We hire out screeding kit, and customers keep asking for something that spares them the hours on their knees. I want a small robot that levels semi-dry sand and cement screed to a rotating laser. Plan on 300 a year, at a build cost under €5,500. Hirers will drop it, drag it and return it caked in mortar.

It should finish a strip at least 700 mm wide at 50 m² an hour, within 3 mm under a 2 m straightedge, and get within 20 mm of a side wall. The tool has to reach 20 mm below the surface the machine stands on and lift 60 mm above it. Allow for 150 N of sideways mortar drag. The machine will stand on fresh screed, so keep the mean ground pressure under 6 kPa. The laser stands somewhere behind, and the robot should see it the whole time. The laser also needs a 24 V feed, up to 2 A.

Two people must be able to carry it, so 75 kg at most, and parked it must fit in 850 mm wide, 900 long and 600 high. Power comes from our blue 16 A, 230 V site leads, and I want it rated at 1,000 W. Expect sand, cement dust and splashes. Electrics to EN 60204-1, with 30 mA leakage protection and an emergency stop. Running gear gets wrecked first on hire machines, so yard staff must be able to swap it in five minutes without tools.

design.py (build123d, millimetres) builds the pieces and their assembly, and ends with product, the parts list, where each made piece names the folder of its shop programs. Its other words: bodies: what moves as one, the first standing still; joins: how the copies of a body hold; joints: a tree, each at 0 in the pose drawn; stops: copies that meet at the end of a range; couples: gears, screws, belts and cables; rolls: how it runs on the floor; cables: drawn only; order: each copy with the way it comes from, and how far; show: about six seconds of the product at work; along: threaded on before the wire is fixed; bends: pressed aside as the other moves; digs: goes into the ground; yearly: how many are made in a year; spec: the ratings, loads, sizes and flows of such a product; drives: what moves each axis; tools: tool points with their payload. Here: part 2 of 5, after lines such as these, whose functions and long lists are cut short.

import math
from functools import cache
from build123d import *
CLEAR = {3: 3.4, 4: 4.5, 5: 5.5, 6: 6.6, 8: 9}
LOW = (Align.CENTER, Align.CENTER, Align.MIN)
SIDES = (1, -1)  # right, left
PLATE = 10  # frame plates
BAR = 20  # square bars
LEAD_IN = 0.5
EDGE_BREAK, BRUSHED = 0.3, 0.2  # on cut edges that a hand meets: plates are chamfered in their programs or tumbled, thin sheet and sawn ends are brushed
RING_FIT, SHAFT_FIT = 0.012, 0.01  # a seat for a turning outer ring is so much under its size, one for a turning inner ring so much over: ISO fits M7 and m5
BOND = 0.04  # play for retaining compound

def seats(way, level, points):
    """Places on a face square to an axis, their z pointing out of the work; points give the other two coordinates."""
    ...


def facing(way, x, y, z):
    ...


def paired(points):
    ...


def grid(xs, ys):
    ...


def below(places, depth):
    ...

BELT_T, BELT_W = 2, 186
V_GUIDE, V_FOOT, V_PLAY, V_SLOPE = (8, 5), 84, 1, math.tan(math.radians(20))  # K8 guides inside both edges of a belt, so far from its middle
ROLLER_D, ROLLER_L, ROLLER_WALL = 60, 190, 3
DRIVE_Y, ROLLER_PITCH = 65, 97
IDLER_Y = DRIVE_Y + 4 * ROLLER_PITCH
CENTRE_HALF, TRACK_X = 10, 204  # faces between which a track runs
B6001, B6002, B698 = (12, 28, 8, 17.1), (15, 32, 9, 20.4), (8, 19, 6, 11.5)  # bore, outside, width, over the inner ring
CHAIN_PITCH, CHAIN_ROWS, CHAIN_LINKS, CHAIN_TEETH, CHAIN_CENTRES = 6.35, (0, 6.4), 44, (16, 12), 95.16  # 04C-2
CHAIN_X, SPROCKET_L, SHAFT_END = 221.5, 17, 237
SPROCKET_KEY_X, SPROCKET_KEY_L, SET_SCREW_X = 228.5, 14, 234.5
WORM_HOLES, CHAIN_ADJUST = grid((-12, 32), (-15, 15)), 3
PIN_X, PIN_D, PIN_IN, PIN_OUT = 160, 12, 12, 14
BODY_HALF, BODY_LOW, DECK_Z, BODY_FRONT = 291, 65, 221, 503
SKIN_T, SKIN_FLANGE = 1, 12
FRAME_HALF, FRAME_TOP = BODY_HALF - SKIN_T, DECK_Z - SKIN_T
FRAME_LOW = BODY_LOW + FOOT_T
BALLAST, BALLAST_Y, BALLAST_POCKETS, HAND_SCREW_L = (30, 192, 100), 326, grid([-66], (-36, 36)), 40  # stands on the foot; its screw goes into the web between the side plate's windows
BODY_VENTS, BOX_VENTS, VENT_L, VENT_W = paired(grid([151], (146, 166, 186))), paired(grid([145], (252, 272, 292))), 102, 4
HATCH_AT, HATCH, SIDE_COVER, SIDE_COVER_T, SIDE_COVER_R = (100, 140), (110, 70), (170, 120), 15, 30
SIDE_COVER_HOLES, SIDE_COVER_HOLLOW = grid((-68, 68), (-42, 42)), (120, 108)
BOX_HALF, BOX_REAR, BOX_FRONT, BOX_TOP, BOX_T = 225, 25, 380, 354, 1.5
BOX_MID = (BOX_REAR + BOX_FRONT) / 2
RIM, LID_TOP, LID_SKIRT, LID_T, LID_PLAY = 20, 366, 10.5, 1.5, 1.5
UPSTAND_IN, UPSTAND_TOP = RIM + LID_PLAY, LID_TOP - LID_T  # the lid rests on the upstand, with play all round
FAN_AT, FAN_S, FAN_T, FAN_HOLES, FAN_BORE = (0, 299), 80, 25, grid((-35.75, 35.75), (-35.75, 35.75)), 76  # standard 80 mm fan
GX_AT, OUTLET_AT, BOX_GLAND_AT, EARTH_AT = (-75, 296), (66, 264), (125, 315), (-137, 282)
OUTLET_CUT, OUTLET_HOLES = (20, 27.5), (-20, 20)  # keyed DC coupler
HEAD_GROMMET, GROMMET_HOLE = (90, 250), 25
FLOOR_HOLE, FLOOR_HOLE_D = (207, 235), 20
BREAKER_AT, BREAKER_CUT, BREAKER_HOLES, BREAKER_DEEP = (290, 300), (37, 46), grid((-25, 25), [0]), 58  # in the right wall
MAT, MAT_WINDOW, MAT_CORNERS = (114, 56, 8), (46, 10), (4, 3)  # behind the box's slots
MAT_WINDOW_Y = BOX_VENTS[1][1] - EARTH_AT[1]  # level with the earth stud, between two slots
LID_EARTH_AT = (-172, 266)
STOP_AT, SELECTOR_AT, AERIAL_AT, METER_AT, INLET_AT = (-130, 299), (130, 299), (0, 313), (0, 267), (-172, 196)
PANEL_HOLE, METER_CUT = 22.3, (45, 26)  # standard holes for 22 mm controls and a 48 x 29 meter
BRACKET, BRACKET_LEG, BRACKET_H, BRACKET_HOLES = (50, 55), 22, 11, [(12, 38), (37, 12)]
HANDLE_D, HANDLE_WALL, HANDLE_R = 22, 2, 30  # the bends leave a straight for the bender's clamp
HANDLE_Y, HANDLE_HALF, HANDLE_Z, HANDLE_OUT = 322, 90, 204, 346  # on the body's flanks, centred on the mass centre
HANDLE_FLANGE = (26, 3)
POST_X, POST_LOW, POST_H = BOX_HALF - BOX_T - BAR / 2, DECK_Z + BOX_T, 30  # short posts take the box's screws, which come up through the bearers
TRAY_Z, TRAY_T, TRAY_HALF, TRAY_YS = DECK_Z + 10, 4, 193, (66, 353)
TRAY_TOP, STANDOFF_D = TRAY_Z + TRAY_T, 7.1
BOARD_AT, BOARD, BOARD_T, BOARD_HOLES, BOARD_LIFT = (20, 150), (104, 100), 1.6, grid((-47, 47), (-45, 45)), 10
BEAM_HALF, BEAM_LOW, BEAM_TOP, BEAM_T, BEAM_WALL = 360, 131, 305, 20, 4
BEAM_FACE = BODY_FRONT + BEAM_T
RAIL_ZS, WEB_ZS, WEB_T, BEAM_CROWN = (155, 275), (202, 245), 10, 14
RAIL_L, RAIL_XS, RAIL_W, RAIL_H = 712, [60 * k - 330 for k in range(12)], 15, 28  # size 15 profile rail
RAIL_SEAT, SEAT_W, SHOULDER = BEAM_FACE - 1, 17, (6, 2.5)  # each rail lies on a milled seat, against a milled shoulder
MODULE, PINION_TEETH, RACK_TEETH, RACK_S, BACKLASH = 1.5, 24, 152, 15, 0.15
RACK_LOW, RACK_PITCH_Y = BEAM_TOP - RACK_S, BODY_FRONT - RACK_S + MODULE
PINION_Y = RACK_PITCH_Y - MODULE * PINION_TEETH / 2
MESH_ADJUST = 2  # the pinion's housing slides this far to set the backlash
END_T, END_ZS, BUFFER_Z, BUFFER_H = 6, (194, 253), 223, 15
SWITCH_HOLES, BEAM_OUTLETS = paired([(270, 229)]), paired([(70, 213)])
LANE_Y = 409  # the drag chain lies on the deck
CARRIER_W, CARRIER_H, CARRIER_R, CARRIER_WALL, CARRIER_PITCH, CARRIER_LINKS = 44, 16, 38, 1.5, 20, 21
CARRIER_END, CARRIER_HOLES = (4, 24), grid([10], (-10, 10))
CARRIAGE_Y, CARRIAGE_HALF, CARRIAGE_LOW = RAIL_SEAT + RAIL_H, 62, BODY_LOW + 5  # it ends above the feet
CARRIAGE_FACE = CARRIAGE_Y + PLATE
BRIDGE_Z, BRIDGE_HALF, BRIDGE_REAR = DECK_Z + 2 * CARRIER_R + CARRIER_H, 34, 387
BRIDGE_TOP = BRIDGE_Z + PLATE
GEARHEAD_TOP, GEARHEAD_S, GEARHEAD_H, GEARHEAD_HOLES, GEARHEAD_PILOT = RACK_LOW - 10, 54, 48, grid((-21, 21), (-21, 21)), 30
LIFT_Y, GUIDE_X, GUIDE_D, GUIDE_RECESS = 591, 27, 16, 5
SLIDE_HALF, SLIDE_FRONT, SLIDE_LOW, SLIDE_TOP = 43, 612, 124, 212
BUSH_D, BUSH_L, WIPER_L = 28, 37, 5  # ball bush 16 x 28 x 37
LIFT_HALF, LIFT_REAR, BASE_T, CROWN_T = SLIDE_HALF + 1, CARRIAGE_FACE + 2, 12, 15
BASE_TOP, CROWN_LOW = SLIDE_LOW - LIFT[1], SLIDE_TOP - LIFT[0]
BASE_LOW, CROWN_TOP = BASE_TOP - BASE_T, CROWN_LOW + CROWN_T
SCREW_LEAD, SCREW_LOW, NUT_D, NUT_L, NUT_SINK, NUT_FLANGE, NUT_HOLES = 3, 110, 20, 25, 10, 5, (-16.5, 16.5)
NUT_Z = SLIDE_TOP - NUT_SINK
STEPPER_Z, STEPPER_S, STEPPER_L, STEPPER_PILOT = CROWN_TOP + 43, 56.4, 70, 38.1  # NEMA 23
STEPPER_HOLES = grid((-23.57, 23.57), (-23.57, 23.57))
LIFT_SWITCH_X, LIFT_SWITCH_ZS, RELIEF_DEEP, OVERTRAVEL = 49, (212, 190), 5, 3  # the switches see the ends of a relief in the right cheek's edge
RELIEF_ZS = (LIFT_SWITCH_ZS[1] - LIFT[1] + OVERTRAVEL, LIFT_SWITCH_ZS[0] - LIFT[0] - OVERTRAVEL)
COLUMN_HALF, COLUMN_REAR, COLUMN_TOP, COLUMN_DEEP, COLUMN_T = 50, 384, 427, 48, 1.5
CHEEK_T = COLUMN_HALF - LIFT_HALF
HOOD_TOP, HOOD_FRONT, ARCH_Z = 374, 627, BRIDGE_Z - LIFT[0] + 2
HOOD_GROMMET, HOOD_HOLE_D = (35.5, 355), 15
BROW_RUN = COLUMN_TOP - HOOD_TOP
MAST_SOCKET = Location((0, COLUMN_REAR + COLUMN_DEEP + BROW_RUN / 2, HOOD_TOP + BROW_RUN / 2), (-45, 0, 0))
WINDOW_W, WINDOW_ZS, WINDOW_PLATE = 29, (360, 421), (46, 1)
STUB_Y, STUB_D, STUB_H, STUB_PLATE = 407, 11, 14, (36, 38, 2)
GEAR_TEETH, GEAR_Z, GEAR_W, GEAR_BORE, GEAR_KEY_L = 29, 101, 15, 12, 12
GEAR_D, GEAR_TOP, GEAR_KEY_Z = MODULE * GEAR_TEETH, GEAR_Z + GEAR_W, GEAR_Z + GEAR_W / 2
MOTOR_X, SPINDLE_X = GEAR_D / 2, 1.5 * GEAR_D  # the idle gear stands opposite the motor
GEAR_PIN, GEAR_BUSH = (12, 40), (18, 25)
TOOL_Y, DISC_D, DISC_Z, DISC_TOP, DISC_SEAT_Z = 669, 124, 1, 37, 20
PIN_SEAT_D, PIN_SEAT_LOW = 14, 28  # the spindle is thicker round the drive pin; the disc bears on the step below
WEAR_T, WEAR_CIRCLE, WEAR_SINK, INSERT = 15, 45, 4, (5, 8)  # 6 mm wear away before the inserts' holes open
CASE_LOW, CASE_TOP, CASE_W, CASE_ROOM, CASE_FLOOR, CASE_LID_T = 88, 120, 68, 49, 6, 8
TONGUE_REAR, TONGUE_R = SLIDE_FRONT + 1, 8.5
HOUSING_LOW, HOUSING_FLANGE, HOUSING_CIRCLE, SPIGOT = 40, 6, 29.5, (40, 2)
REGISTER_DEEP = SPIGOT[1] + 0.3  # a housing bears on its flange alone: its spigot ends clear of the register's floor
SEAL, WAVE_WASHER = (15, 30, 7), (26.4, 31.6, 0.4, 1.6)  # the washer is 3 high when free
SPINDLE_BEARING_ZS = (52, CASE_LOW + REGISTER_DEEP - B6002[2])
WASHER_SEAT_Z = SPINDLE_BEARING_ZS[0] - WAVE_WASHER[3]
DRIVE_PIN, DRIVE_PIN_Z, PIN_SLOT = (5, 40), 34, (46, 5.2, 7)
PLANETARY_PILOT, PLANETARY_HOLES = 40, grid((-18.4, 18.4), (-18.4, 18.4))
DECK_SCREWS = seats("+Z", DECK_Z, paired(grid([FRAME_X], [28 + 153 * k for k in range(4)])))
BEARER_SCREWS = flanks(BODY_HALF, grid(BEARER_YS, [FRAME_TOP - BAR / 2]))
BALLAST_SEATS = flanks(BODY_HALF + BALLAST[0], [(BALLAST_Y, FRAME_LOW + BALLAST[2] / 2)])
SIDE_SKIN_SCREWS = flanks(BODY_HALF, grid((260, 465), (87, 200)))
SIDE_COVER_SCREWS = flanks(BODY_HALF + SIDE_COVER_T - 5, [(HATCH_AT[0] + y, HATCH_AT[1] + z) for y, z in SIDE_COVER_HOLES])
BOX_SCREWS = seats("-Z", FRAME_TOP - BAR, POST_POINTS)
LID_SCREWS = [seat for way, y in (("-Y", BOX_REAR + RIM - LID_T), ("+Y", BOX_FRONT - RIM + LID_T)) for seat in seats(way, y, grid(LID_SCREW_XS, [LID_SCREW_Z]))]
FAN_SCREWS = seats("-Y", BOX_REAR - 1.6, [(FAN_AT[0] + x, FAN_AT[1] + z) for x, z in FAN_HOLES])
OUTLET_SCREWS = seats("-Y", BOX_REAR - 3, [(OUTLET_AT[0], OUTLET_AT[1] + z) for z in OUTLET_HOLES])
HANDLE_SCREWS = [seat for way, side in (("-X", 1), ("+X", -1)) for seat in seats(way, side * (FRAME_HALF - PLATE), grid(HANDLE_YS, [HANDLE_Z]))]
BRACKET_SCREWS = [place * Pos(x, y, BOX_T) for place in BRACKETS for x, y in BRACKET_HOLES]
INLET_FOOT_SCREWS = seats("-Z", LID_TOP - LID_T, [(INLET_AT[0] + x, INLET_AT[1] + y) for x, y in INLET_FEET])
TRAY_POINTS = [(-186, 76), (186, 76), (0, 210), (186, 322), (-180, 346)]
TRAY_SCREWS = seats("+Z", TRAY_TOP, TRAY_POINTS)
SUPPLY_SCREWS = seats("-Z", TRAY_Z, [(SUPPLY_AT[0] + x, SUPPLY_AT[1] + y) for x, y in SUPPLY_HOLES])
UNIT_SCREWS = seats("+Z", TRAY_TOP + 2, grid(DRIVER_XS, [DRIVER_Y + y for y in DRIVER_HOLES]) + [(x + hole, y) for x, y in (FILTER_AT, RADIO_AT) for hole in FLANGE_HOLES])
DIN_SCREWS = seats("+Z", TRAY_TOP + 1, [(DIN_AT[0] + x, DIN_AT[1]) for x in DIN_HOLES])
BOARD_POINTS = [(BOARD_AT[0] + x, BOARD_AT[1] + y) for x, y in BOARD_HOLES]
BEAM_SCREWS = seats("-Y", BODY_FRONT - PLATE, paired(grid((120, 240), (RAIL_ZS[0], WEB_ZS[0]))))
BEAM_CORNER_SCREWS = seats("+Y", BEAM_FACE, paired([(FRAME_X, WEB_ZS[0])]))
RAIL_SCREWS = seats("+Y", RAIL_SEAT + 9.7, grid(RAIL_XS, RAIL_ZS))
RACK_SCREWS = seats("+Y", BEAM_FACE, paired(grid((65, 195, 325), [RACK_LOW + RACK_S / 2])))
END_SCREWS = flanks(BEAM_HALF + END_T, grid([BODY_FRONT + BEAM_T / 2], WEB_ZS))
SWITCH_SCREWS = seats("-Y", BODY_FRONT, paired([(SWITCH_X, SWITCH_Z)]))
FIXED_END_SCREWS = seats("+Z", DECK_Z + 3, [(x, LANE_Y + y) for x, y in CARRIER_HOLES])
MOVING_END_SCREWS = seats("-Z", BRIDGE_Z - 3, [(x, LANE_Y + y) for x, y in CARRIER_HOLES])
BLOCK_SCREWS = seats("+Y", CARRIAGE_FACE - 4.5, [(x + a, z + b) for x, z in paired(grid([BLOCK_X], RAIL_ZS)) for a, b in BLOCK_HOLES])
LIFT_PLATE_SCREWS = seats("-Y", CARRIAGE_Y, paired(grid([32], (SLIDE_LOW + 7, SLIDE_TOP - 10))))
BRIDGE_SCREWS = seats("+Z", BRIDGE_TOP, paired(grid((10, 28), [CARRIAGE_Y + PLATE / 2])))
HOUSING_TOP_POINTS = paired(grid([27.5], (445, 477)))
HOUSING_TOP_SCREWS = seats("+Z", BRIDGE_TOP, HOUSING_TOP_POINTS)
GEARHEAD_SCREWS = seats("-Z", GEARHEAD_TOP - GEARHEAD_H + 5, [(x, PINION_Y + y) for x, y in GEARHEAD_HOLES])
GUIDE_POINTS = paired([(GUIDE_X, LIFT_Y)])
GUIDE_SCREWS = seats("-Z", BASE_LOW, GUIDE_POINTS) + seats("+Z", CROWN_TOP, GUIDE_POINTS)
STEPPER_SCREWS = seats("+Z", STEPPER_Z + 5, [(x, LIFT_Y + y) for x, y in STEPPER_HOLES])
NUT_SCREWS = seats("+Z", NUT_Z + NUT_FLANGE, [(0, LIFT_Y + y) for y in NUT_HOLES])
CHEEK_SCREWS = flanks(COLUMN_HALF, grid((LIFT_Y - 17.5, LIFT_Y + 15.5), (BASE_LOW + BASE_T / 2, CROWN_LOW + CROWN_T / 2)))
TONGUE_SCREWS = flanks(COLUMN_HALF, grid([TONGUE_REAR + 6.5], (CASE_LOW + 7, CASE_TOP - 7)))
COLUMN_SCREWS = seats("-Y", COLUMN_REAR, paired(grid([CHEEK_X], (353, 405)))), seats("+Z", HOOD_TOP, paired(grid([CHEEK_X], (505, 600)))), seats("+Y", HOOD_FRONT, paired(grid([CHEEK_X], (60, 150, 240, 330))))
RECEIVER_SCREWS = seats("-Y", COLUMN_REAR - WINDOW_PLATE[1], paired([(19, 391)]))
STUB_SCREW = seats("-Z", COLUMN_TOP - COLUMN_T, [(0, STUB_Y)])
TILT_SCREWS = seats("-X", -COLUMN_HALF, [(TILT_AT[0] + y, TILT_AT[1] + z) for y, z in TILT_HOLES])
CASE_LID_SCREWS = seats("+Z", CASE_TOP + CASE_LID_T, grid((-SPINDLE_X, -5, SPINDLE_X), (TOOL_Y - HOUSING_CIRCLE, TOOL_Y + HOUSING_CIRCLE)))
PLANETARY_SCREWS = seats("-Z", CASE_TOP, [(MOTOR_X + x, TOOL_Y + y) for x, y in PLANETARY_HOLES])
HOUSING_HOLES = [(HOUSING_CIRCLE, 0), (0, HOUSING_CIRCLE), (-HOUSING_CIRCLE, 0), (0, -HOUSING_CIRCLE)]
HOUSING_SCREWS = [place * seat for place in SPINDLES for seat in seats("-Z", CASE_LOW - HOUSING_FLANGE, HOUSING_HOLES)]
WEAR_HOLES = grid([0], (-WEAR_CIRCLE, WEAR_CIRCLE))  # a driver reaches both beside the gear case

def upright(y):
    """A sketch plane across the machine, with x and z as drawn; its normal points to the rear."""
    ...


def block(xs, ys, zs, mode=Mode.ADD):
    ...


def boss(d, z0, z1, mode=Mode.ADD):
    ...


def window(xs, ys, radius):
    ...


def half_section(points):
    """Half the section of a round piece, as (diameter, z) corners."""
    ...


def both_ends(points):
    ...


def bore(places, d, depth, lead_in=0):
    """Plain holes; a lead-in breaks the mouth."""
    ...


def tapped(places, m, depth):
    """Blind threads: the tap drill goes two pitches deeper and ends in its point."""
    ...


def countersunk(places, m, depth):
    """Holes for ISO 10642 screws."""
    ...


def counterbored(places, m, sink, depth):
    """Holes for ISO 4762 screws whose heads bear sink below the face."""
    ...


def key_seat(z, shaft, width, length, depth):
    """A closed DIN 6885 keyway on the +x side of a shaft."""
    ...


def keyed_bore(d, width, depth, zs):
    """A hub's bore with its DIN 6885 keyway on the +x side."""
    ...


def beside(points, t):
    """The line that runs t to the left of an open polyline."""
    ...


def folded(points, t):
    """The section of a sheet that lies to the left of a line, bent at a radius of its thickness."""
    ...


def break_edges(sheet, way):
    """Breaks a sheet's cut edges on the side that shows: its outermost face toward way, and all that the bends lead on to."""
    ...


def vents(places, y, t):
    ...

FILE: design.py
def make_side_skin():
    with BuildPart() as skin:
        block((FRAME_HALF, BODY_HALF), (SKIN_T, BODY_FRONT), (FRAME_LOW, FRAME_TOP))
        chamfer(skin.edges().filter_by(Axis.X).group_by(Axis.Z)[-1].sort_by(Axis.Y)[0], SKIN_T)
        with BuildSketch(Plane.YZ.offset(FRAME_HALF)):
            with Locations(HATCH_AT):
                RectangleRounded(*HATCH, 12)  # reaches the chain guard's screws
        extrude(amount=SKIN_T, mode=Mode.SUBTRACT)
        bore(BEARER_SCREWS[:2], CLEAR[6], SKIN_T)
        bore(below(HANDLE_SCREWS[:2], PLATE) + below(BALLAST_SEATS[:1], BALLAST[0]), CLEAR[8], SKIN_T)
        bore(SIDE_SKIN_SCREWS[:4] + below(SIDE_COVER_SCREWS[:4], SIDE_COVER_T - 5), CLEAR[4], SKIN_T)
    return skin.part


def make_deck():
    with BuildPart() as deck:
        block((-BODY_HALF, BODY_HALF), (SKIN_FLANGE + 0.4, BODY_FRONT - 0.5), (FRAME_TOP, DECK_Z))
        break_edges(deck, "+Z")
        bore(DECK_SCREWS, CLEAR[4], SKIN_T)
        bore(below(BOX_SCREWS, BAR), CLEAR[8], SKIN_T)
        bore(below(FIXED_END_SCREWS, 3), CLEAR[4], SKIN_T)
        bore(seats("+Z", DECK_Z, [FLOOR_HOLE]), FLOOR_HOLE_D + 8, SKIN_T)
    return deck.part


def make_side_cover():
    with BuildPart() as cover:
        with BuildSketch():
            RectangleRounded(*SIDE_COVER, SIDE_COVER_R)
        extrude(amount=SIDE_COVER_T)
        chamfer(cover.edges().group_by(Axis.Z)[-1], 2)
        with BuildSketch():
            RectangleRounded(*SIDE_COVER_HOLLOW, 12)
        extrude(amount=SIDE_COVER_T - 4, mode=Mode.SUBTRACT)
        counterbored(seats("+Z", SIDE_COVER_T - 5, SIDE_COVER_HOLES), 4, 5, SIDE_COVER_T)
    return cover.part


def make_ballast():
    t, length, high = BALLAST
    with BuildPart() as ballast:
        Box(length, high, t, align=LOW)
        chamfer(ballast.edges().group_by(Axis.Z)[-1], 2)
        bore(seats("+Z", t, [(0, 0)]), CLEAR[8], t)
        bore(seats("-Z", 0, BALLAST_POCKETS), 10, 3)  # clears a screw head on the side skin, on either flank
    return ballast.part


# ---- Control box
def mitre(half, wall):
    """What is cut from one corner of a rim, seen from above: half is the wall's half length, wall its outer face."""
    bend, gap, end, upstand = 2 * BOX_T, 0.15, half - UPSTAND_IN, wall + UPSTAND_IN
    return [(half + 1, wall), (half - bend - gap, wall), (half - bend - gap, wall + bend), (end + BOX_T - gap, upstand - BOX_T),
            (end - BOX_T - gap, upstand - BOX_T), (end - BOX_T - gap, upstand + bend), (half + 1, upstand + bend)]


def make_box_body():
    half, deep, shoulder = BOX_HALF - BOX_T, BOX_MID - BOX_REAR, BOX_TOP - 2 * BOX_T
    rear = [(BOX_REAR + UPSTAND_IN, UPSTAND_TOP), (BOX_REAR + UPSTAND_IN, BOX_TOP), (BOX_REAR, BOX_TOP), (BOX_REAR, DECK_Z)]
    with BuildPart() as body:
        extrude(Plane.YZ * folded(rear + [(2 * BOX_MID - y, z) for y, z in rear[::-1]], BOX_T), amount=half, both=True)
        with BuildSketch(Plane((0, BOX_MID, shoulder))):
            Polygon(*mitre(BOX_HALF, -deep), align=None)
            mirror(about=Plane.YZ)
            mirror(about=Plane.XZ)
        extrude(amount=RIM, dir=(0, 0, 1), mode=Mode.SUBTRACT)
        with BuildSketch(upright(BOX_REAR)):  # the walls run out into the rim's bend
            Polygon((half, shoulder), (half - BOX_T - 0.15, shoulder), (half, shoulder - 3), align=None)
            mirror(about=Plane.YZ)
        extrude(amount=2 * deep, dir=(0, 1, 0), mode=Mode.SUBTRACT)
        vents(BOX_VENTS, BOX_REAR, BOX_T)
        chamfer([edge for slot in body.faces().sort_by(Axis.Y)[0].inner_wires() for edge in slot.edges()], BRUSHED)
        for at, d in ((FAN_AT, FAN_BORE), (GX_AT, 16.2), (BOX_GLAND_AT, 16.2), (EARTH_AT, CLEAR[4])):
            bore(seats("-Y", BOX_REAR, [at]), d, BOX_T)
        with BuildSketch(upright(BOX_REAR + BOX_T)):
            with Locations(OUTLET_AT):
                RectangleRounded(*OUTLET_CUT, 1)
        extrude(amount=BOX_T, mode=Mode.SUBTRACT)
        bore(below(FAN_SCREWS, 1.6), CLEAR[4], BOX_T)
        bore(below(OUTLET_SCREWS, 3) + below(LID_SCREWS, LID_T + LID_PLAY), CLEAR[3], BOX_T)
        bore(seats("+Y", BOX_FRONT, [HEAD_GROMMET]), GROMMET_HOLE, BOX_T)
        bore(below(BOX_SCREWS, BAR + SKIN_T), CLEAR[8], BOX_T)
        bore(seats("-Z", DECK_Z, TRAY_POINTS), STANDOFF_D, BOX_T)
        bore(seats("-Z", DECK_Z, [FLOOR_HOLE]), FLOOR_HOLE_D, BOX_T)
    return body.part


@cache
def make_box_side():
    deep, shoulder, upstand = BOX_MID - BOX_REAR, BOX_TOP - 2 * BOX_T, BOX_HALF - UPSTAND_IN
    with BuildPart() as side:
        extrude(Plane.XZ * folded([(BOX_HALF, DECK_Z), (BOX_HALF, BOX_TOP), (upstand, BOX_TOP), (upstand, UPSTAND_TOP)], BOX_T), amount=deep, both=True)
        with BuildSketch(Plane.XY.offset(shoulder)):
            Polygon(*[(-y, x) for x, y in mitre(deep, -BOX_HALF)], align=None)
            mirror(about=Plane.XZ)
        extrude(amount=RIM, dir=(0, 0, 1), mode=Mode.SUBTRACT)
        with BuildSketch(Plane.YZ.offset(BOX_HALF)):
            Polygon((deep, shoulder), (deep - 2 * BOX_T - 0.15, shoulder), (deep, shoulder - 3), align=None)
            mirror(about=Plane.YZ)
        extrude(amount=BOX_T, dir=(-1, 0, 0), mode=Mode.SUBTRACT)
        chamfer([edge for edge in side.faces().sort_by(Axis.X)[-1].edges() if edge.center().Z < shoulder - 3], BRUSHED)  # its foot and its corners
    return side.part


def make_breaker_side():
    at = (BREAKER_AT[0] - BOX_MID, BREAKER_AT[1])
    with BuildPart() as side:
        add(make_box_side())
        with BuildSketch(Plane.YZ.offset(BOX_HALF)):
            with Locations(at):
                RectangleRounded(*BREAKER_CUT, 1)
        extrude(amount=-BOX_T, mode=Mode.SUBTRACT)
        bore(seats("+X", BOX_HALF, [(at[0] + y, at[1] + z) for y, z in BREAKER_HOLES]), CLEAR[4], BOX_T)
    return side.part


def make_filter_mat():
    """Open-cell foam through which the fan draws its air; the window clears the earth stud."""
    with BuildPart() as mat:
        with BuildSketch():
            RectangleRounded(*MAT[:2], MAT_CORNERS[0])
            with Locations((0, MAT_WINDOW_Y)):
                RectangleRounded(*MAT_WINDOW, MAT_CORNERS[1], mode=Mode.SUBTRACT)
        extrude(amount=MAT[2])
    return mat.part


def make_lid():
    half, deep, low = BOX_HALF - RIM + LID_T, BOX_MID - BOX_REAR - RIM + LID_T, LID_TOP - LID_SKIRT
    with BuildPart() as lid:
        extrude(upright(BOX_MID) * folded([(half, low), (half, LID_TOP), (-half, LID_TOP), (-half, low)], LID_T), amount=deep - 2 * LID_T, both=True)
        extrude(Plane.YZ * folded([(BOX_MID + deep, low), (BOX_MID + deep, LID_TOP), (BOX_MID - deep, LID_TOP), (BOX_MID - deep, low)], LID_T), amount=half - 2 * LID_T, both=True)
        break_edges(lid, "+Z")
        bore(LID_SCREWS, CLEAR[3], LID_T)
        bore(seats("+Z", LID_TOP, [STOP_AT, SELECTOR_AT]), PANEL_HOLE, LID_T)
        bore(seats("+Z", LID_TOP, [AERIAL_AT, (INLET_AT[0], INLET_AT[1] + 28)]), 16.2, LID_T)
        bore(below(BRACKET_SCREWS, BOX_T) + INLET_FOOT_SCREWS + seats("+Z", LID_TOP, [LID_EARTH_AT]), CLEAR[4], LID_T)
        with BuildSketch(Plane.XY.offset(LID_TOP - LID_T)):
            with Locations(METER_AT):
                RectangleRounded(*METER_CUT, 0.5)
        extrude(amount=LID_T, mode=Mode.SUBTRACT)
    return lid.part


def make_corner_bracket():
    bend = 2 * BOX_T
    angle = folded([(0, BRACKET_H), (0, 0), (BRACKET_LEG, 0)], BOX_T)
    with BuildPart() as bracket:
        extrude(upright(bend) * angle, amount=BRACKET[1] - bend, dir=(0, 1, 0))
        extrude(Plane.YZ.offset(bend) * angle, amount=BRACKET[0] - bend, dir=(1, 0, 0))
        bore(seats("+Z", BOX_T, BRACKET_HOLES), CLEAR[4], BOX_T)
    return bracket.part


def handle_corners():
    """The handle's centre line, from the flange of one end to the other."""
    half = [(BODY_HALF + HANDLE_FLANGE[1], -HANDLE_HALF, HANDLE_Z), (HANDLE_OUT, -HANDLE_HALF, HANDLE_Z)]
    return half + [(x, -y, z) for x, y, z in half[::-1]]


def make_handle():
    with BuildPart() as handle:
        with BuildLine() as path:
            FilletPolyline(*handle_corners(), radius=HANDLE_R)
        with BuildSketch(Plane(handle_corners()[0], z_dir=(1, 0, 0))):
            Circle(HANDLE_D / 2)
            Circle(HANDLE_D / 2 - HANDLE_WALL, mode=Mode.SUBTRACT)
        sweep(path=path.wire())
    return handle.part


def make_handle_end():
    (d, t), spigot = HANDLE_FLANGE, HANDLE_D - 2 * HANDLE_WALL - 0.3
    with BuildPart() as end:
        revolve(half_section([(8, 0), (d, 0), (d, t - LEAD_IN), (d - 1, t), (spigot, t), (spigot, t + 13), (spigot - 2, t + 14), (8, t + 14)]), Axis.Z)  # M8 right through
    return end.part


def make_box_post():
    with BuildPart() as post:
        Box(BAR, BAR, POST_H, align=LOW)
        tapped(seats("-Z", 0, [(0, 0)]), 8, 20)
    return post.part


def make_electronics_plate():
    with BuildPart() as plate:
        block((-TRAY_HALF, TRAY_HALF), TRAY_YS, (TRAY_Z, TRAY_TOP))
        fillet(plate.edges().filter_by(Axis.Z), 5)
        bore(TRAY_SCREWS + SUPPLY_SCREWS, CLEAR[4], TRAY_T)
        bore(below(UNIT_SCREWS, 2) + below(DIN_SCREWS, 1), 4, TRAY_T)
        bore(seats("+Z", TRAY_TOP, BOARD_POINTS), 3, TRAY_T)
    return plate.part


def make_controller_board():
    with BuildPart() as board:
        with BuildSketch():
            Rectangle(*BOARD)
            with Locations(*BOARD_HOLES):
                Circle(1.6, mode=Mode.SUBTRACT)
        extrude(amount=BOARD_T)
    return board.part


# ---- Beam
def beam_cells():
    """The hollows of the extrusion, as heights from and to; the screws go into the webs between them."""
    webs = sorted((*RAIL_ZS, *WEB_ZS))
    return list(zip([BEAM_LOW + BEAM_WALL, *[z + WEB_T / 2 for z in webs]], [*[z - WEB_T / 2 for z in webs], BEAM_TOP - BEAM_CROWN]))


def beam_section(stock=0):
    """As extruded, the rear face has stock to be milled off."""
    with BuildSketch() as section:
        with Locations((BEAM_FACE, BEAM_LOW)):
            Rectangle(BEAM_T + stock, BEAM_TOP - BEAM_LOW, align=(Align.MAX, Align.MIN))
        with Locations(*[(BEAM_FACE, z - RAIL_W / 2 + 0.5) for z in RAIL_ZS]):
            Rectangle(SHOULDER[1], SHOULDER[0], align=(Align.MIN, Align.MAX))
        for zs in beam_cells():
            window((BODY_FRONT + BEAM_WALL, BEAM_FACE - BEAM_WALL), zs, 2)
    return section.sketch


def make_beam():
    with BuildPart() as beam:
        extrude(Plane.YZ * beam_section(), amount=BEAM_HALF, both=True)
        chamfer(beam.faces().filter_by(Axis.X).edges(), BRUSHED)  # the sawn ends are brushed
        for z in RAIL_ZS:
            block((-BEAM_HALF, BEAM_HALF), (RAIL_SEAT, BEAM_FACE + SHOULDER[1]), (z - RAIL_W / 2, z - RAIL_W / 2 + SEAT_W), Mode.SUBTRACT)
        tapped(below(RAIL_SCREWS, 9.7), 4, 12)
        tapped(below(BEAM_SCREWS, PLATE), 6, 12)
        tapped(below(END_SCREWS, END_T), 5, 14)
        bore(BEAM_CORNER_SCREWS, CLEAR[5], BEAM_T)
        bore(SWITCH_SCREWS, CLEAR[4], BEAM_T)
        countersunk(RACK_SCREWS, 4, BEAM_T)
        bore(seats("+Y", BEAM_FACE, SWITCH_HOLES), 12, BEAM_WALL)  # the limit switches' leads go in here
        bore(seats("-Y", BODY_FRONT, BEAM_OUTLETS), 12, BEAM_T / 2)  # and come out here
    return beam.part


def make_rack():
    pitch, slope = math.pi * MODULE, math.tan(math.radians(20))
    mouth, root = pitch / 4 + BACKLASH / 4 + MODULE * slope, pitch / 4 + BACKLASH / 4 - 1.25 * MODULE * slope
    gap = [(-mouth, -MODULE), (-root, 1.25 * MODULE), (root, 1.25 * MODULE), (mouth, -MODULE)]
    half, back = RACK_TEETH * pitch / 2, RACK_S - MODULE
    with BuildPart() as rack:
        with BuildSketch(Plane((0, RACK_PITCH_Y, RACK_LOW))):
            Polygon((-half, -MODULE), *[(k * pitch - half + x, y) for k in range(1, RACK_TEETH) for x, y in gap], (half, -MODULE), (half, back), (-half, back), align=None)
        extrude(amount=RACK_S)
        tapped(below(RACK_SCREWS, BEAM_T), 4, 7.5)
    return rack.part


def make_beam_end():
    with BuildPart() as plate:
        with BuildSketch(Plane.YZ) as outline:
            Polygon((BODY_FRONT, END_ZS[0]), (BEAM_FACE + 10, END_ZS[0]), (CARRIAGE_FACE + 4, BUFFER_Z - 10), (CARRIAGE_FACE + 4, BUFFER_Z + 10), (BEAM_FACE + 10, END_ZS[1]), (BODY_FRONT, END_ZS[1]), align=None)
            fillet(outline.vertices(), 3)
        extrude(amount=END_T)
        bore(seats("+X", END_T, grid([BODY_FRONT + BEAM_T / 2], WEB_ZS)), CLEAR[5], END_T)
        bore(seats("+X", END_T, [(CARRIAGE_Y + PLATE / 2, BUFFER_Z)]), 4, END_T)
    return plate.part


# ---- Carriage
def make_carriage_plate():
    waist, shoulder = RAIL_ZS[0] - 22, RAIL_ZS[1] + 22
    half = [(COLUMN_HALF, CARRIAGE_LOW), (COLUMN_HALF, waist - 12), (CARRIAGE_HALF, waist), (CARRIAGE_HALF, shoulder), (BRIDGE_HALF + 4, BRIDGE_Z)]
    with BuildPart() as plate:  # its apron closes the head's rear
        with BuildSketch(upright(CARRIAGE_FACE)):
            Polygon(*half, *[(-x, z) for x, z in half[::-1]], align=None)
            window((-22, 22), (SLIDE_TOP - 32, RAIL_ZS[1] - 25), 8)
        extrude(amount=PLATE)
        counterbored(BLOCK_SCREWS, 4, 4.5, PLATE)
        bore(LIFT_PLATE_SCREWS, CLEAR[6], PLATE)
        bore(seats("+Y", CARRIAGE_FACE, grid([LIFT_SWITCH_X], LIFT_SWITCH_ZS)), 8, PLATE)  # M8 x 1
        tapped(below(BRIDGE_SCREWS, PLATE), 5, 12)
    return plate.part


def make_bridge():
    with BuildPart() as bridge:
        block((-BRIDGE_HALF, BRIDGE_HALF), (BRIDGE_REAR, CARRIAGE_FACE), (BRIDGE_Z, BRIDGE_TOP))
        with BuildSketch(Plane.XY.offset(BRIDGE_Z)):
            with Locations((CARRIER_END[1] + 2, LANE_Y + CARRIER_W / 2)):
                RectangleRounded(50, 60, 5, align=(Align.MIN, Align.MAX))  # the cables rise here
            with Locations(*HOUSING_TOP_POINTS):
                SlotCenterToCenter(MESH_ADJUST, CLEAR[5], rotation=90)
        extrude(amount=PLATE, mode=Mode.SUBTRACT)
        bore(BRIDGE_SCREWS, CLEAR[5], PLATE)
        bore(below(MOVING_END_SCREWS, 3), 4, PLATE)
        bore(seats("+Z", BRIDGE_TOP, [(0, PINION_Y)]), 20, PLATE)  # reaches the pinion's screw
    return bridge.part


def make_pinion_housing():
    floor, rear, front = RACK_LOW - 2, 437, PINION_Y + GEARHEAD_S / 2
    with BuildPart() as housing:
        block((-BRIDGE_HALF, BRIDGE_HALF), (rear, front), (GEARHEAD_TOP, BRIDGE_Z))
        with BuildSketch(Plane.XY.offset(floor)):
            with Locations((0, PINION_Y + 20)):
                SlotOverall(83, 43, rotation=90)
            with Locations((0, BODY_FRONT - RACK_S - 3)):
                Rectangle(2 * BRIDGE_HALF, 30, align=(Align.CENTER, Align.MIN))  # passes under the rack
        extrude(amount=BRIDGE_Z - floor, mode=Mode.SUBTRACT)
        bore(seats("-Z", GEARHEAD_TOP, [(0, PINION_Y)]), GEARHEAD_PILOT, floor - GEARHEAD_TOP, LEAD_IN)
        tapped(below(GEARHEAD_SCREWS, GEARHEAD_H - 5), 5, 9)
        tapped(below(HOUSING_TOP_SCREWS, PLATE), 5, 12)
    return housing.part


def gear_outline(teeth):
    """Involute teeth, one of them on the +x side."""
    pitch_r = MODULE * teeth / 2
    base, tip, root = pitch_r * math.cos(math.radians(20)), pitch_r + MODULE, pitch_r - 1.25 * MODULE

    def flank(r, side):
        roll = math.acos(min(base / r, 1))
        a = (math.pi * MODULE - BACKLASH) / 4 / pitch_r + math.tan(math.radians(20)) - math.radians(20) - math.tan(roll) + roll
        return r * math.cos(a), side * r * math.sin(a)

    with BuildSketch() as tooth:
        with BuildLine():
            for side in SIDES:
                Line(flank(root - 0.5, side), flank(base, side))
                ThreePointArc(flank(base, side), flank(pitch_r, side), flank(tip, side))
            ThreePointArc(flank(tip, 1), (tip, 0), flank(tip, -1))
            Line(flank(root - 0.5, 1), flank(root - 0.5, -1))
        make_face()
    with BuildSketch() as outline:
        Circle(root)
        with PolarLocations(0, teeth):
            add(tooth.sketch)
    return outline.sketch


def make_pinion():
    with BuildPart() as pinion:
        extrude(gear_outline(PINION_TEETH), amount=RACK_S)
        keyed_bore(GEAR_BORE, 4, 1.8, (0, RACK_S))
    return pinion.part


# ---- Lift
def make_lift_base():
    """The floor of the column."""
    with BuildPart() as plate:
        block((-LIFT_HALF, LIFT_HALF), (LIFT_REAR, HOOD_FRONT - COLUMN_T - 0.5), (BASE_LOW, BASE_TOP))
        bore(seats("+Z", BASE_TOP, GUIDE_POINTS), GUIDE_D, GUIDE_RECESS, LEAD_IN)
        countersunk(GUIDE_SCREWS[:2], 6, BASE_T)
        tapped(below(CHEEK_SCREWS[::2], CHEEK_T), 5, 11)
    return plate.part


def make_lift_crown():
    with BuildPart() as plate:
        block((-LIFT_HALF, LIFT_HALF), (LIFT_REAR, 2 * LIFT_Y - LIFT_REAR), (CROWN_LOW, CROWN_TOP))
        bore(seats("-Z", CROWN_LOW, GUIDE_POINTS), GUIDE_D, GUIDE_RECESS, LEAD_IN)
        countersunk(GUIDE_SCREWS[2:], 6, CROWN_T)
        bore(seats("+Z", CROWN_TOP, [(0, LIFT_Y)]), B698[1], 2 * B698[2], LEAD_IN)
        bore(seats("+Z", CROWN_TOP, [(0, LIFT_Y)]), 15, CROWN_T)
        bore(below(STEPPER_SCREWS, STEPPER_Z + 5 - CROWN_TOP), 4, CROWN_T)
        tapped(below(CHEEK_SCREWS[1::2], CHEEK_T), 5, 11)
    return plate.part


def make_guide_shaft():
    end = (CROWN_LOW - BASE_TOP) / 2 + GUIDE_RECESS
    with BuildPart() as shaft:
        Cylinder(GUIDE_D / 2, 2 * end)
        chamfer(shaft.edges().filter_by(GeomType.CIRCLE), 1)
        tapped(seats("+Z", end, [(0, 0)]) + seats("-Z", -end, [(0, 0)]), 6, 15)
    return shaft.part


def make_motor_stool():
    tall, floor = STEPPER_Z - CROWN_TOP, 3
    with BuildPart() as stool:
        with BuildSketch():
            RectangleRounded(58, 58, 4)
        extrude(amount=tall)
        bore(seats("+Z", tall, [(0, 0)]), STEPPER_PILOT + 0.1, tall - floor, LEAD_IN)
        block((-11, 11), (0, 30), (floor, tall), Mode.SUBTRACT)  # for the key that tightens the coupling
        bore(seats("+Z", floor, [(0, 0)]), 16.5, floor)  # the floor holds down the bearings' outer rings
        bore(seats("+Z", tall, STEPPER_HOLES), CLEAR[4], tall)
    return stool.part


def make_lift_slide():
    with BuildPart() as slide:
        block((-SLIDE_HALF, SLIDE_HALF), (CARRIAGE_FACE, SLIDE_FRONT), (SLIDE_LOW, SLIDE_TOP))
        block((-11.5, 11.5), (CARRIAGE_FACE, SLIDE_FRONT), (NUT_Z, SLIDE_TOP), Mode.SUBTRACT)
        bore(seats("+Z", SLIDE_TOP, GUIDE_POINTS), BUSH_D + BOND, SLIDE_TOP - SLIDE_LOW, LEAD_IN)
        bore(seats("+Z", NUT_Z, [(0, LIFT_Y)]), NUT_D + 0.5, NUT_Z - SLIDE_LOW)
        tapped(below(NUT_SCREWS, NUT_FLANGE), 4, 13)
        tapped(below(LIFT_PLATE_SCREWS, PLATE), 6, 12)
    return slide.part


# ---- Column
def column_line():
    """The outside of the column's cover, from the foot of its front over the top to the foot of its rear."""
    brow = COLUMN_REAR + COLUMN_DEEP
    return [(HOOD_FRONT, BASE_LOW), (HOOD_FRONT, HOOD_TOP), (brow + BROW_RUN, HOOD_TOP), (brow, COLUMN_TOP), (COLUMN_REAR, COLUMN_TOP), (COLUMN_REAR, ARCH_Z)]


@cache
def cheek():
    edge = beside(column_line(), COLUMN_T)
    with BuildPart() as plate:
        with BuildSketch(Plane.YZ.offset(LIFT_HALF)) as outline:
            Polygon((LIFT_REAR, BASE_LOW), *edge, (LIFT_REAR, ARCH_Z), align=None)
            for corner in (*edge[1:-1], (LIFT_REAR, ARCH_Z)):
                fillet(outline.vertices().sort_by_distance(corner)[0], 2 * COLUMN_T)
        extrude(amount=CHEEK_T)
        bore(CHEEK_SCREWS[:4], CLEAR[5], CHEEK_T)
        bore(TONGUE_SCREWS[:2], CLEAR[6], CHEEK_T)
        tapped([seat for row in COLUMN_SCREWS for seat in below(row[:len(row) // 2], COLUMN_T)], 3, 8)
    return plate.part


def make_column_cheek():
    with BuildPart() as plate:
        add(cheek())
        block((LIFT_HALF, COLUMN_HALF), (LIFT_REAR, LIFT_REAR + RELIEF_DEEP), RELIEF_ZS, Mode.SUBTRACT)
    return plate.part


def make_sensor_cheek():
    with BuildPart() as plate:
        add(mirror(cheek(), Plane.YZ, mode=Mode.PRIVATE))
        bore(TILT_SCREWS, CLEAR[4], CHEEK_T)
    return plate.part

def window_slot(inset=0, mode=Mode.ADD):
    with Locations((0, sum(WINDOW_ZS) / 2)):
        SlotOverall(WINDOW_ZS[1] - WINDOW_ZS[0] - 2 * inset, WINDOW_W - 2 * inset, rotation=90, mode=mode)


def make_column_cover():
    with BuildPart() as cover:
        extrude(Plane.YZ * folded(column_line(), COLUMN_T), amount=COLUMN_HALF, both=True)
        with BuildSketch(upright(COLUMN_REAR + COLUMN_T)):
            window_slot()
        extrude(amount=COLUMN_T, mode=Mode.SUBTRACT)
        block((-LIFT_HALF - 0.3, LIFT_HALF + 0.3), (HOOD_FRONT - COLUMN_T, HOOD_FRONT), (CASE_LOW - 0.3, CASE_TOP + 0.3), Mode.SUBTRACT)  # the tool's tongue fills this
        break_edges(cover, "-Y")
        bore([seat for row in COLUMN_SCREWS for seat in row] + below(RECEIVER_SCREWS, WINDOW_PLATE[1]), CLEAR[3], COLUMN_T)
        bore(STUB_SCREW, CLEAR[6], COLUMN_T)
        bore(seats("+Y", HOOD_FRONT, [HOOD_GROMMET]), HOOD_HOLE_D, COLUMN_T)
        bore([MAST_SOCKET], 16.2, COLUMN_T)
    return cover.part


def make_window_plate():
    (w, t) = WINDOW_PLATE
    with BuildPart() as plate:
        with BuildSketch(upright(COLUMN_REAR)):
            with Locations((0, ARCH_Z)):
                Rectangle(w, COLUMN_TOP - 2 * COLUMN_T - ARCH_Z, align=(Align.CENTER, Align.MIN))
            window_slot(mode=Mode.SUBTRACT)
        extrude(amount=t)
        bore(RECEIVER_SCREWS, CLEAR[3], t)
    return plate.part


def make_stub_plate():
    with BuildPart() as plate:
        with BuildSketch():
            RectangleRounded(*STUB_PLATE[:2], 4)
            Circle(CLEAR[6] / 2, mode=Mode.SUBTRACT)
        extrude(amount=STUB_PLATE[2])
    return plate.part


def make_stub():
    """Takes the mast of an all-round receiver, which sees over the lid and plugs into the column's socket."""
    with BuildPart() as stub:
        revolve(half_section([(0, 0), (19, 0), (19, 3), (STUB_D, 3), (STUB_D, STUB_H - LEAD_IN), (STUB_D - 1, STUB_H), (0, STUB_H)]), Axis.Z)
        tapped(seats("-Z", 0, [(0, 0)]), 6, 8)
    return stub.part


# ---- Tool
def make_gear_case():
    with BuildPart() as case:
        with BuildSketch(Plane((0, TOOL_Y, CASE_LOW))) as outline:
            SlotCenterToCenter(2 * SPINDLE_X, CASE_W)
            Rectangle(2 * LIFT_HALF, TOOL_Y - TONGUE_REAR, align=(Align.CENTER, Align.MAX))  # the tongue between the cheeks
            fillet([v for v in outline.vertices() if abs(abs(v.X) - LIFT_HALF) < 0.01 and abs(v.Y + CASE_W / 2) < 0.01], TONGUE_R)
        extrude(amount=CASE_TOP - CASE_LOW)
        with BuildSketch(Plane((0, TOOL_Y, CASE_LOW + CASE_FLOOR))):
            SlotCenterToCenter(2 * SPINDLE_X, CASE_ROOM)  # packed with grease
        extrude(amount=CASE_TOP - CASE_LOW, mode=Mode.SUBTRACT)
        bore(seats("-Z", CASE_LOW, paired([(SPINDLE_X, TOOL_Y)])), SPIGOT[0], REGISTER_DEEP, LEAD_IN)
        bore(seats("-Z", CASE_LOW, paired([(SPINDLE_X, TOOL_Y)])), 27, CASE_FLOOR)
        bore(seats("-Z", CASE_LOW, [(-MOTOR_X, TOOL_Y)]), GEAR_PIN[0] - 0.03, CASE_FLOOR, LEAD_IN)
        tapped(below(HOUSING_SCREWS, HOUSING_FLANGE), 4, 8)
        tapped(below(CASE_LID_SCREWS, CASE_LID_T), 4, 10)
        tapped(below(TONGUE_SCREWS, CHEEK_T), 6, 13)
    return case.part


def make_case_lid():
    top = CASE_TOP + CASE_LID_T
    with BuildPart() as lid:
        with BuildSketch(Plane((0, TOOL_Y, CASE_TOP))):
            SlotCenterToCenter(2 * SPINDLE_X, CASE_W)
        extrude(amount=CASE_LID_T)
        bore(seats("+Z", top, [(MOTOR_X, TOOL_Y)]), PLANETARY_PILOT, CASE_LID_T, LEAD_IN)
        bore(seats("+Z", top, [(-MOTOR_X, TOOL_Y)]), GEAR_PIN[0] + 0.03, CASE_LID_T, LEAD_IN)  # the idle gear's pin locates the lid
        bore(CASE_LID_SCREWS, CLEAR[4], CASE_LID_T)
        countersunk(PLANETARY_SCREWS, 5, CASE_LID_T)
    return lid.part


def make_tool_gear():
    with BuildPart() as gear:
        extrude(gear_outline(GEAR_TEETH), amount=GEAR_W)
        keyed_bore(GEAR_BORE, 4, 1.8, (0, GEAR_W))
    return gear.part


def make_idle_gear():
    with BuildPart() as gear:
        extrude(gear_outline(GEAR_TEETH), amount=GEAR_W)
        bore(seats("+Z", GEAR_W, [(0, 0)]), GEAR_BUSH[0], GEAR_W, LEAD_IN)
    return gear.part


def make_spindle_housing():
    top, flange, spigot, seal = CASE_LOW + SPIGOT[1], CASE_LOW - HOUSING_FLANGE, SPIGOT[0] - 0.05, HOUSING_LOW + SEAL[2] + 0.5
    ring = B6002[1] + BOND / 2  # the upper outer ring is bonded against the case; the lower one slides on a wave washer
    with BuildPart() as housing:
        revolve(half_section([(SEAL[1] + 2 * LEAD_IN, HOUSING_LOW), (42, HOUSING_LOW), (44, HOUSING_LOW + 1), (44, flange), (CASE_W, flange), (CASE_W, CASE_LOW), (spigot, CASE_LOW),
                              (spigot, top - 0.3), (spigot - 0.6, top), (ring + 2 * LEAD_IN, top), (ring, top - LEAD_IN), (ring, WASHER_SEAT_Z),
                              (26, WASHER_SEAT_Z), (26, seal), (SEAL[1], seal), (SEAL[1], HOUSING_LOW + LEAD_IN)]), Axis.Z)
        bore(seats("-Z", flange, HOUSING_HOLES), CLEAR[4], HOUSING_FLANGE)
    return housing.part


def make_spindle():
    low, top, end, seat, d = DISC_SEAT_Z, GEAR_TOP - 0.5, GEAR_BORE - 0.02, PIN_SEAT_D - 0.02, B6002[0] + SHAFT_FIT
    collar = (SPINDLE_BEARING_ZS[0] + B6002[2], SPINDLE_BEARING_ZS[1])
    with BuildPart() as spindle:
        revolve(half_section([(0, low), (end - 1, low), (end, low + LEAD_IN), (end, PIN_SEAT_LOW), (seat - 0.4, PIN_SEAT_LOW), (seat, PIN_SEAT_LOW + 0.2),
                              (seat, DISC_TOP), (d, DISC_TOP + 1.5), (d, collar[0]), (19, collar[0]), (19, collar[1]),
                              (d, collar[1]), (d, GEAR_Z - 1), (d - 0.6, GEAR_Z), (end, GEAR_Z), (end, top - LEAD_IN), (end - 1, top), (0, top)]), Axis.Z)
        tapped(seats("-Z", low, [(0, 0)]) + seats("+Z", top, [(0, 0)]), 4, 8)
        bore(seats("+X", PIN_SEAT_D / 2, [(0, DRIVE_PIN_Z)]), DRIVE_PIN[0], PIN_SEAT_D)
        key_seat(GEAR_KEY_Z, GEAR_BORE, 4, GEAR_KEY_L, 2.5)
    return spindle.part


def make_rubbing_disc():
    low = DISC_Z + WEAR_T
    with BuildPart() as disc:
        revolve(half_section([(20, low), (DISC_D, low), (DISC_D, DISC_TOP - 10), (DISC_D - 20, DISC_TOP), (PIN_SEAT_D, DISC_TOP), (PIN_SEAT_D, PIN_SEAT_LOW),
                              (GEAR_BORE, PIN_SEAT_LOW), (GEAR_BORE, DISC_SEAT_Z), (20, DISC_SEAT_Z)]), Axis.Z)
        with BuildSketch(Plane.XY.offset(DISC_TOP)):
            SlotOverall(*PIN_SLOT[:2])
        extrude(amount=-PIN_SLOT[2], mode=Mode.SUBTRACT)
        counterbored(seats("+Z", DISC_TOP - WEAR_SINK, WEAR_HOLES), 4, WEAR_SINK, DISC_TOP - WEAR_SINK - low)
    return disc.part


def make_wear_plate():
    """Screwed on from above, so that nothing but plastic meets the screed."""
    top = DISC_Z + WEAR_T
    with BuildPart() as plate:
        revolve(half_section([(0, DISC_Z), (DISC_D - 4, DISC_Z), (DISC_D, DISC_Z + 2), (DISC_D, top), (0, top)]), Axis.Z)
        bore(seats("+Z", top, WEAR_HOLES), INSERT[0], INSERT[1] + 1)
    return plate.part


# ---- Standard parts
CAP, BUTTON, SUNK, GRUB = "ISO4762", "ISO7380", "ISO10642", "ISO4026"
CAP_HEAD, BUTTON_HEAD = {3: 5.5, 4: 7, 5: 8.5, 6: 10, 8: 13}, {3: 5.7, 4: 7.6, 5: 9.5, 6: 10.5}
LOCKING_NUT = {3: (5.5, 2.4, 1.6), 4: (7, 3.2, 1.8), 6: (10, 5.2, 1.8)}  # across flats, metal, insert
HEX_KEY = {3: 2, 4: 2.5, 5: 3, 6: 4, 8: 6}
PENNY_T, GUARD_WIRE, TIE_ROD_L = 1.2, 1.6, 446


def hexagon(across, z0, z1, mode=Mode.ADD):
    with BuildSketch(Plane.XY.offset(z0)) as outline:
        RegularPolygon(across / 2, 6, major_radius=False)
    extrude(outline.sketch, amount=z1 - z0, mode=mode)


def slab(size, radius, z0, z1, at=(0, 0), mode=Mode.ADD):
    with BuildSketch(Plane((*at, z0))) as outline:
        RectangleRounded(*size, radius)
    extrude(outline.sketch, amount=z1 - z0, mode=mode)


def rod(a, b, d, mode=Mode.ADD):
    a, b = Vector(a), Vector(b)
    with Locations(Plane(a, z_dir=b - a)):
        Cylinder(d / 2, (b - a).length, align=LOW, mode=mode)


@cache
def make_screw(kind, m, length):
    shank, top = [(m, 0.12 * m - length), (0.76 * m, -length), (0, -length)], {CAP: m, BUTTON: 0.55 * m}.get(kind, 0)
    with BuildPart() as screw:
        if kind == BUTTON:
            with BuildSketch(Plane.XZ):
                with BuildLine():
                    Polyline((BUTTON_HEAD[m] / 2, 0.1 * m), (BUTTON_HEAD[m] / 2, 0), (m / 2, 0), *[(d / 2, z) for d, z in shank], (0, top), (0.42 * m, top))
                    RadiusArc((0.42 * m, top), (BUTTON_HEAD[m] / 2, 0.1 * m), m)
                make_face()
            revolve(axis=Axis.Z)
        else:
            head = {CAP: [(CAP_HEAD[m] - 0.2 * m, m), (CAP_HEAD[m], 0.9 * m), (CAP_HEAD[m], 0), (m, 0)], SUNK: [(2.24 * m, 0), (m, -0.62 * m)], GRUB: [(m, 0)]}[kind]
            revolve(half_section([(0, top), *head, *shank]), Axis.Z)
        hexagon(m / 2 if kind == GRUB else HEX_KEY[m], top - 0.4 * m, top, Mode.SUBTRACT)
    return screw.part


@cache
def make_nut(m, across, high, collar=0):
    with BuildPart() as nut:
        hexagon(across, 0, high)
        if collar:
            boss(across - 1, high, high + collar)
        boss(m, 0, high + collar, Mode.SUBTRACT)
    return nut.part


@cache
def make_ring(inside, outside, high):
    """Washers, standoffs, bearing rings and ball bushes."""
    with BuildPart() as ring:
        Cylinder(outside / 2, high, align=LOW)
        Hole(inside / 2)
    return ring.part


def make_inner_ring(bearing):
    return make_ring(bearing[0], bearing[3], bearing[2])


def make_outer_ring(bearing):
    return make_ring(bearing[3] + 0.6, bearing[1], bearing[2])


def make_tie_rod():
    with BuildPart() as tie_rod:
        boss(6, -TIE_ROD_L, 0)
    return tie_rod.part


@cache
def make_key(width, length):
    with BuildPart() as key:
        with BuildSketch(Plane.YZ):
            SlotOverall(length, width, rotation=90)
        extrude(amount=width)
    return key.part


def make_spring_pin():
    d, length = DRIVE_PIN
    with BuildPart() as pin:
        Cylinder(d / 2 + 0.02, length)
        Hole(d / 2 - 1)
        block((-0.3, 0.3), (0, d), (-length, length), Mode.SUBTRACT)
    return pin.part


def make_insert():
    with BuildPart() as insert:
        boss(INSERT[0], -INSERT[1], 0)
        Hole(2)
    return insert.part


def make_gear_pin():
    with BuildPart() as pin:
        boss(GEAR_PIN[0], 0, GEAR_PIN[1])
        chamfer(pin.edges().filter_by(GeomType.CIRCLE), 1)
    return pin.part


def make_wave_washer():
    inside, outside, t, high = WAVE_WASHER
    wave, turns = (high - t) / 2, [k * math.tau / 36 for k in range(36)]
    rims = [Edge.make_spline([(d / 2 * math.cos(a), d / 2 * math.sin(a), wave + wave * math.cos(3 * a)) for a in turns], periodic=True) for d in (inside, outside)]
    with BuildPart() as washer:
        extrude(Face.make_surface_from_curves(*rims), amount=t, dir=(0, 0, 1))
    return washer.part


def make_pin_bush():
    with BuildPart() as bush:
        revolve(half_section([(PIN_D, 3), (24, 3), (24, 0), (18.04, 0), (18.04, -5), (PIN_D, -5)]), Axis.Z)
    return bush.part


def make_pillar():
    with BuildPart() as pillar:
        hexagon(5.5, 0, BOARD_LIFT)
        boss(3, -6, 0)
        boss(3, BOARD_LIFT - 6, BOARD_LIFT, Mode.SUBTRACT)
    return pillar.part


def make_buffer():
    with BuildPart() as buffer:
        boss(15, 0, BUFFER_H)
        boss(4, -10, 0)
    return buffer.part


@cache
def make_grommet(hole, way, panel):
    with BuildPart() as grommet:
        revolve(half_section([(way, 2), (hole + 4, 2), (hole + 4, 0), (hole, 0), (hole, -panel), (hole + 2, -panel), (hole, -panel - 2), (way, -panel - 2)]), Axis.Z)
    return grommet.part


def make_cable_bush(length):
    d = 12 - 2 * BOND
    with BuildPart() as bush:
        revolve(half_section([(10, 1), (13.6, 1), (13.6, 0), (d, 0), (d, -length), (10, -length)]), Axis.Z)
    return bush.part


def make_hand_screw():
    with BuildPart() as screw:
        boss(8, -HAND_SCREW_L, 0)
        boss(18, 0, 10)
        boss(40, 10, 22)
    return screw.part


def make_gland():
    with BuildPart() as gland:
        revolve(half_section([(0, -8), (16, -8), (16, 0), (21, 0), (21, 1), (16, 1), (16, 9), (18.5, 9), (18.5, 19), (16.5, 22), (12, 23), (0, 23)]), Axis.Z)
        hexagon(19, 1, 6)
        hexagon(19, 9, 17)
        Hole(CORD_D / 2 + 0.2)
    return gland.part


# ---- Bought for the belt module
WORM_DEEP, WORM_SHAFT, WORM_FLAT, WORM_END = 44, 10, 4, 120
CORD_D, LATCH_PIVOT, LATCH_PIN = 7, (72, 16), (56, 17)


def make_travel_belt():
    """The guides straddle the rollers' flanks, and dam the sand out of the ground run."""
    (w, h), centres, r = V_GUIDE, IDLER_Y - DRIVE_Y, ROLLER_D / 2
    guide = [(r, V_FOOT + w), (r - h, V_FOOT + w - h * V_SLOPE), (r - h, V_FOOT + h * V_SLOPE), (r, V_FOOT)]
    half = [(r + BELT_T, BELT_W / 2), (r, BELT_W / 2), *guide]
    section = half_section(both_ends([(2 * radius, z) for radius, z in half])).face()
    with BuildPart() as belt:
        with Locations(Pos(centres / 2, 0) * Rot(0, 0, -90), Pos(-centres / 2, 0) * Rot(0, 0, 90)):
            add(Solid.revolve(section, 180, Axis.Z))
            add(Solid.extrude(section, (0, -centres, 0)))
    return belt.part


def make_travel_motor():
    with BuildPart() as motor:
        slab((60, WORM_DEEP), 3, -WORM_DEEP, 0, (10, 0))
        rod((40, 0, -WORM_DEEP / 2), (WORM_END, 0, -WORM_DEEP / 2), 42)
        boss(WORM_SHAFT + 0.1, -20, 0, Mode.SUBTRACT)
        bore(seats("+Z", 0, WORM_HOLES), 4, 8)
    return motor.part


def make_travel_motor_shaft():
    with BuildPart() as shaft:
        boss(WORM_SHAFT, -19.9, SHAFT_END - TRACK_X)
        block((WORM_FLAT, WORM_SHAFT), (-5, 5), (15, SHAFT_END - TRACK_X), Mode.SUBTRACT)
    return shaft.part


def pitch_radius(teeth):
    return CHAIN_PITCH / 2 / math.sin(math.pi / teeth)


def sprocket(teeth, hub, shaft, key):
    with BuildSketch() as gap:
        Circle(1.72)
        Polygon((-0.75, -1.55), (2.5, -3.2), (2.5, 3.2), (-0.75, 1.55), align=None)
    with BuildSketch() as rim:
        Circle(pitch_radius(teeth) + 1.4)
        with PolarLocations(pitch_radius(teeth), teeth):
            add(gap.sketch, mode=Mode.SUBTRACT)
    with BuildPart() as wheel:
        for z in CHAIN_ROWS:
            extrude(Pos(0, 0, z) * rim.sketch, amount=1.4, both=True)
        boss(hub, 1.4, SPROCKET_L - 1.4)
        if key:
            keyed_bore(shaft, 4, 1.8, (-SPROCKET_L, SPROCKET_L))
        else:
            Hole(shaft / 2)
            block((WORM_FLAT, shaft / 2 + 1), (-3.5, 3.5), (-1.4, SPROCKET_L - 1.4))
        bore([facing("+X", hub / 2, 0, SET_SCREW_X - CHAIN_X)], 4, hub / 2)
    return wheel.part


def make_roller_sprocket():
    return sprocket(CHAIN_TEETH[0], 25, B6001[0], True)


def make_motor_sprocket():
    return sprocket(CHAIN_TEETH[1], 17, WORM_SHAFT, False)
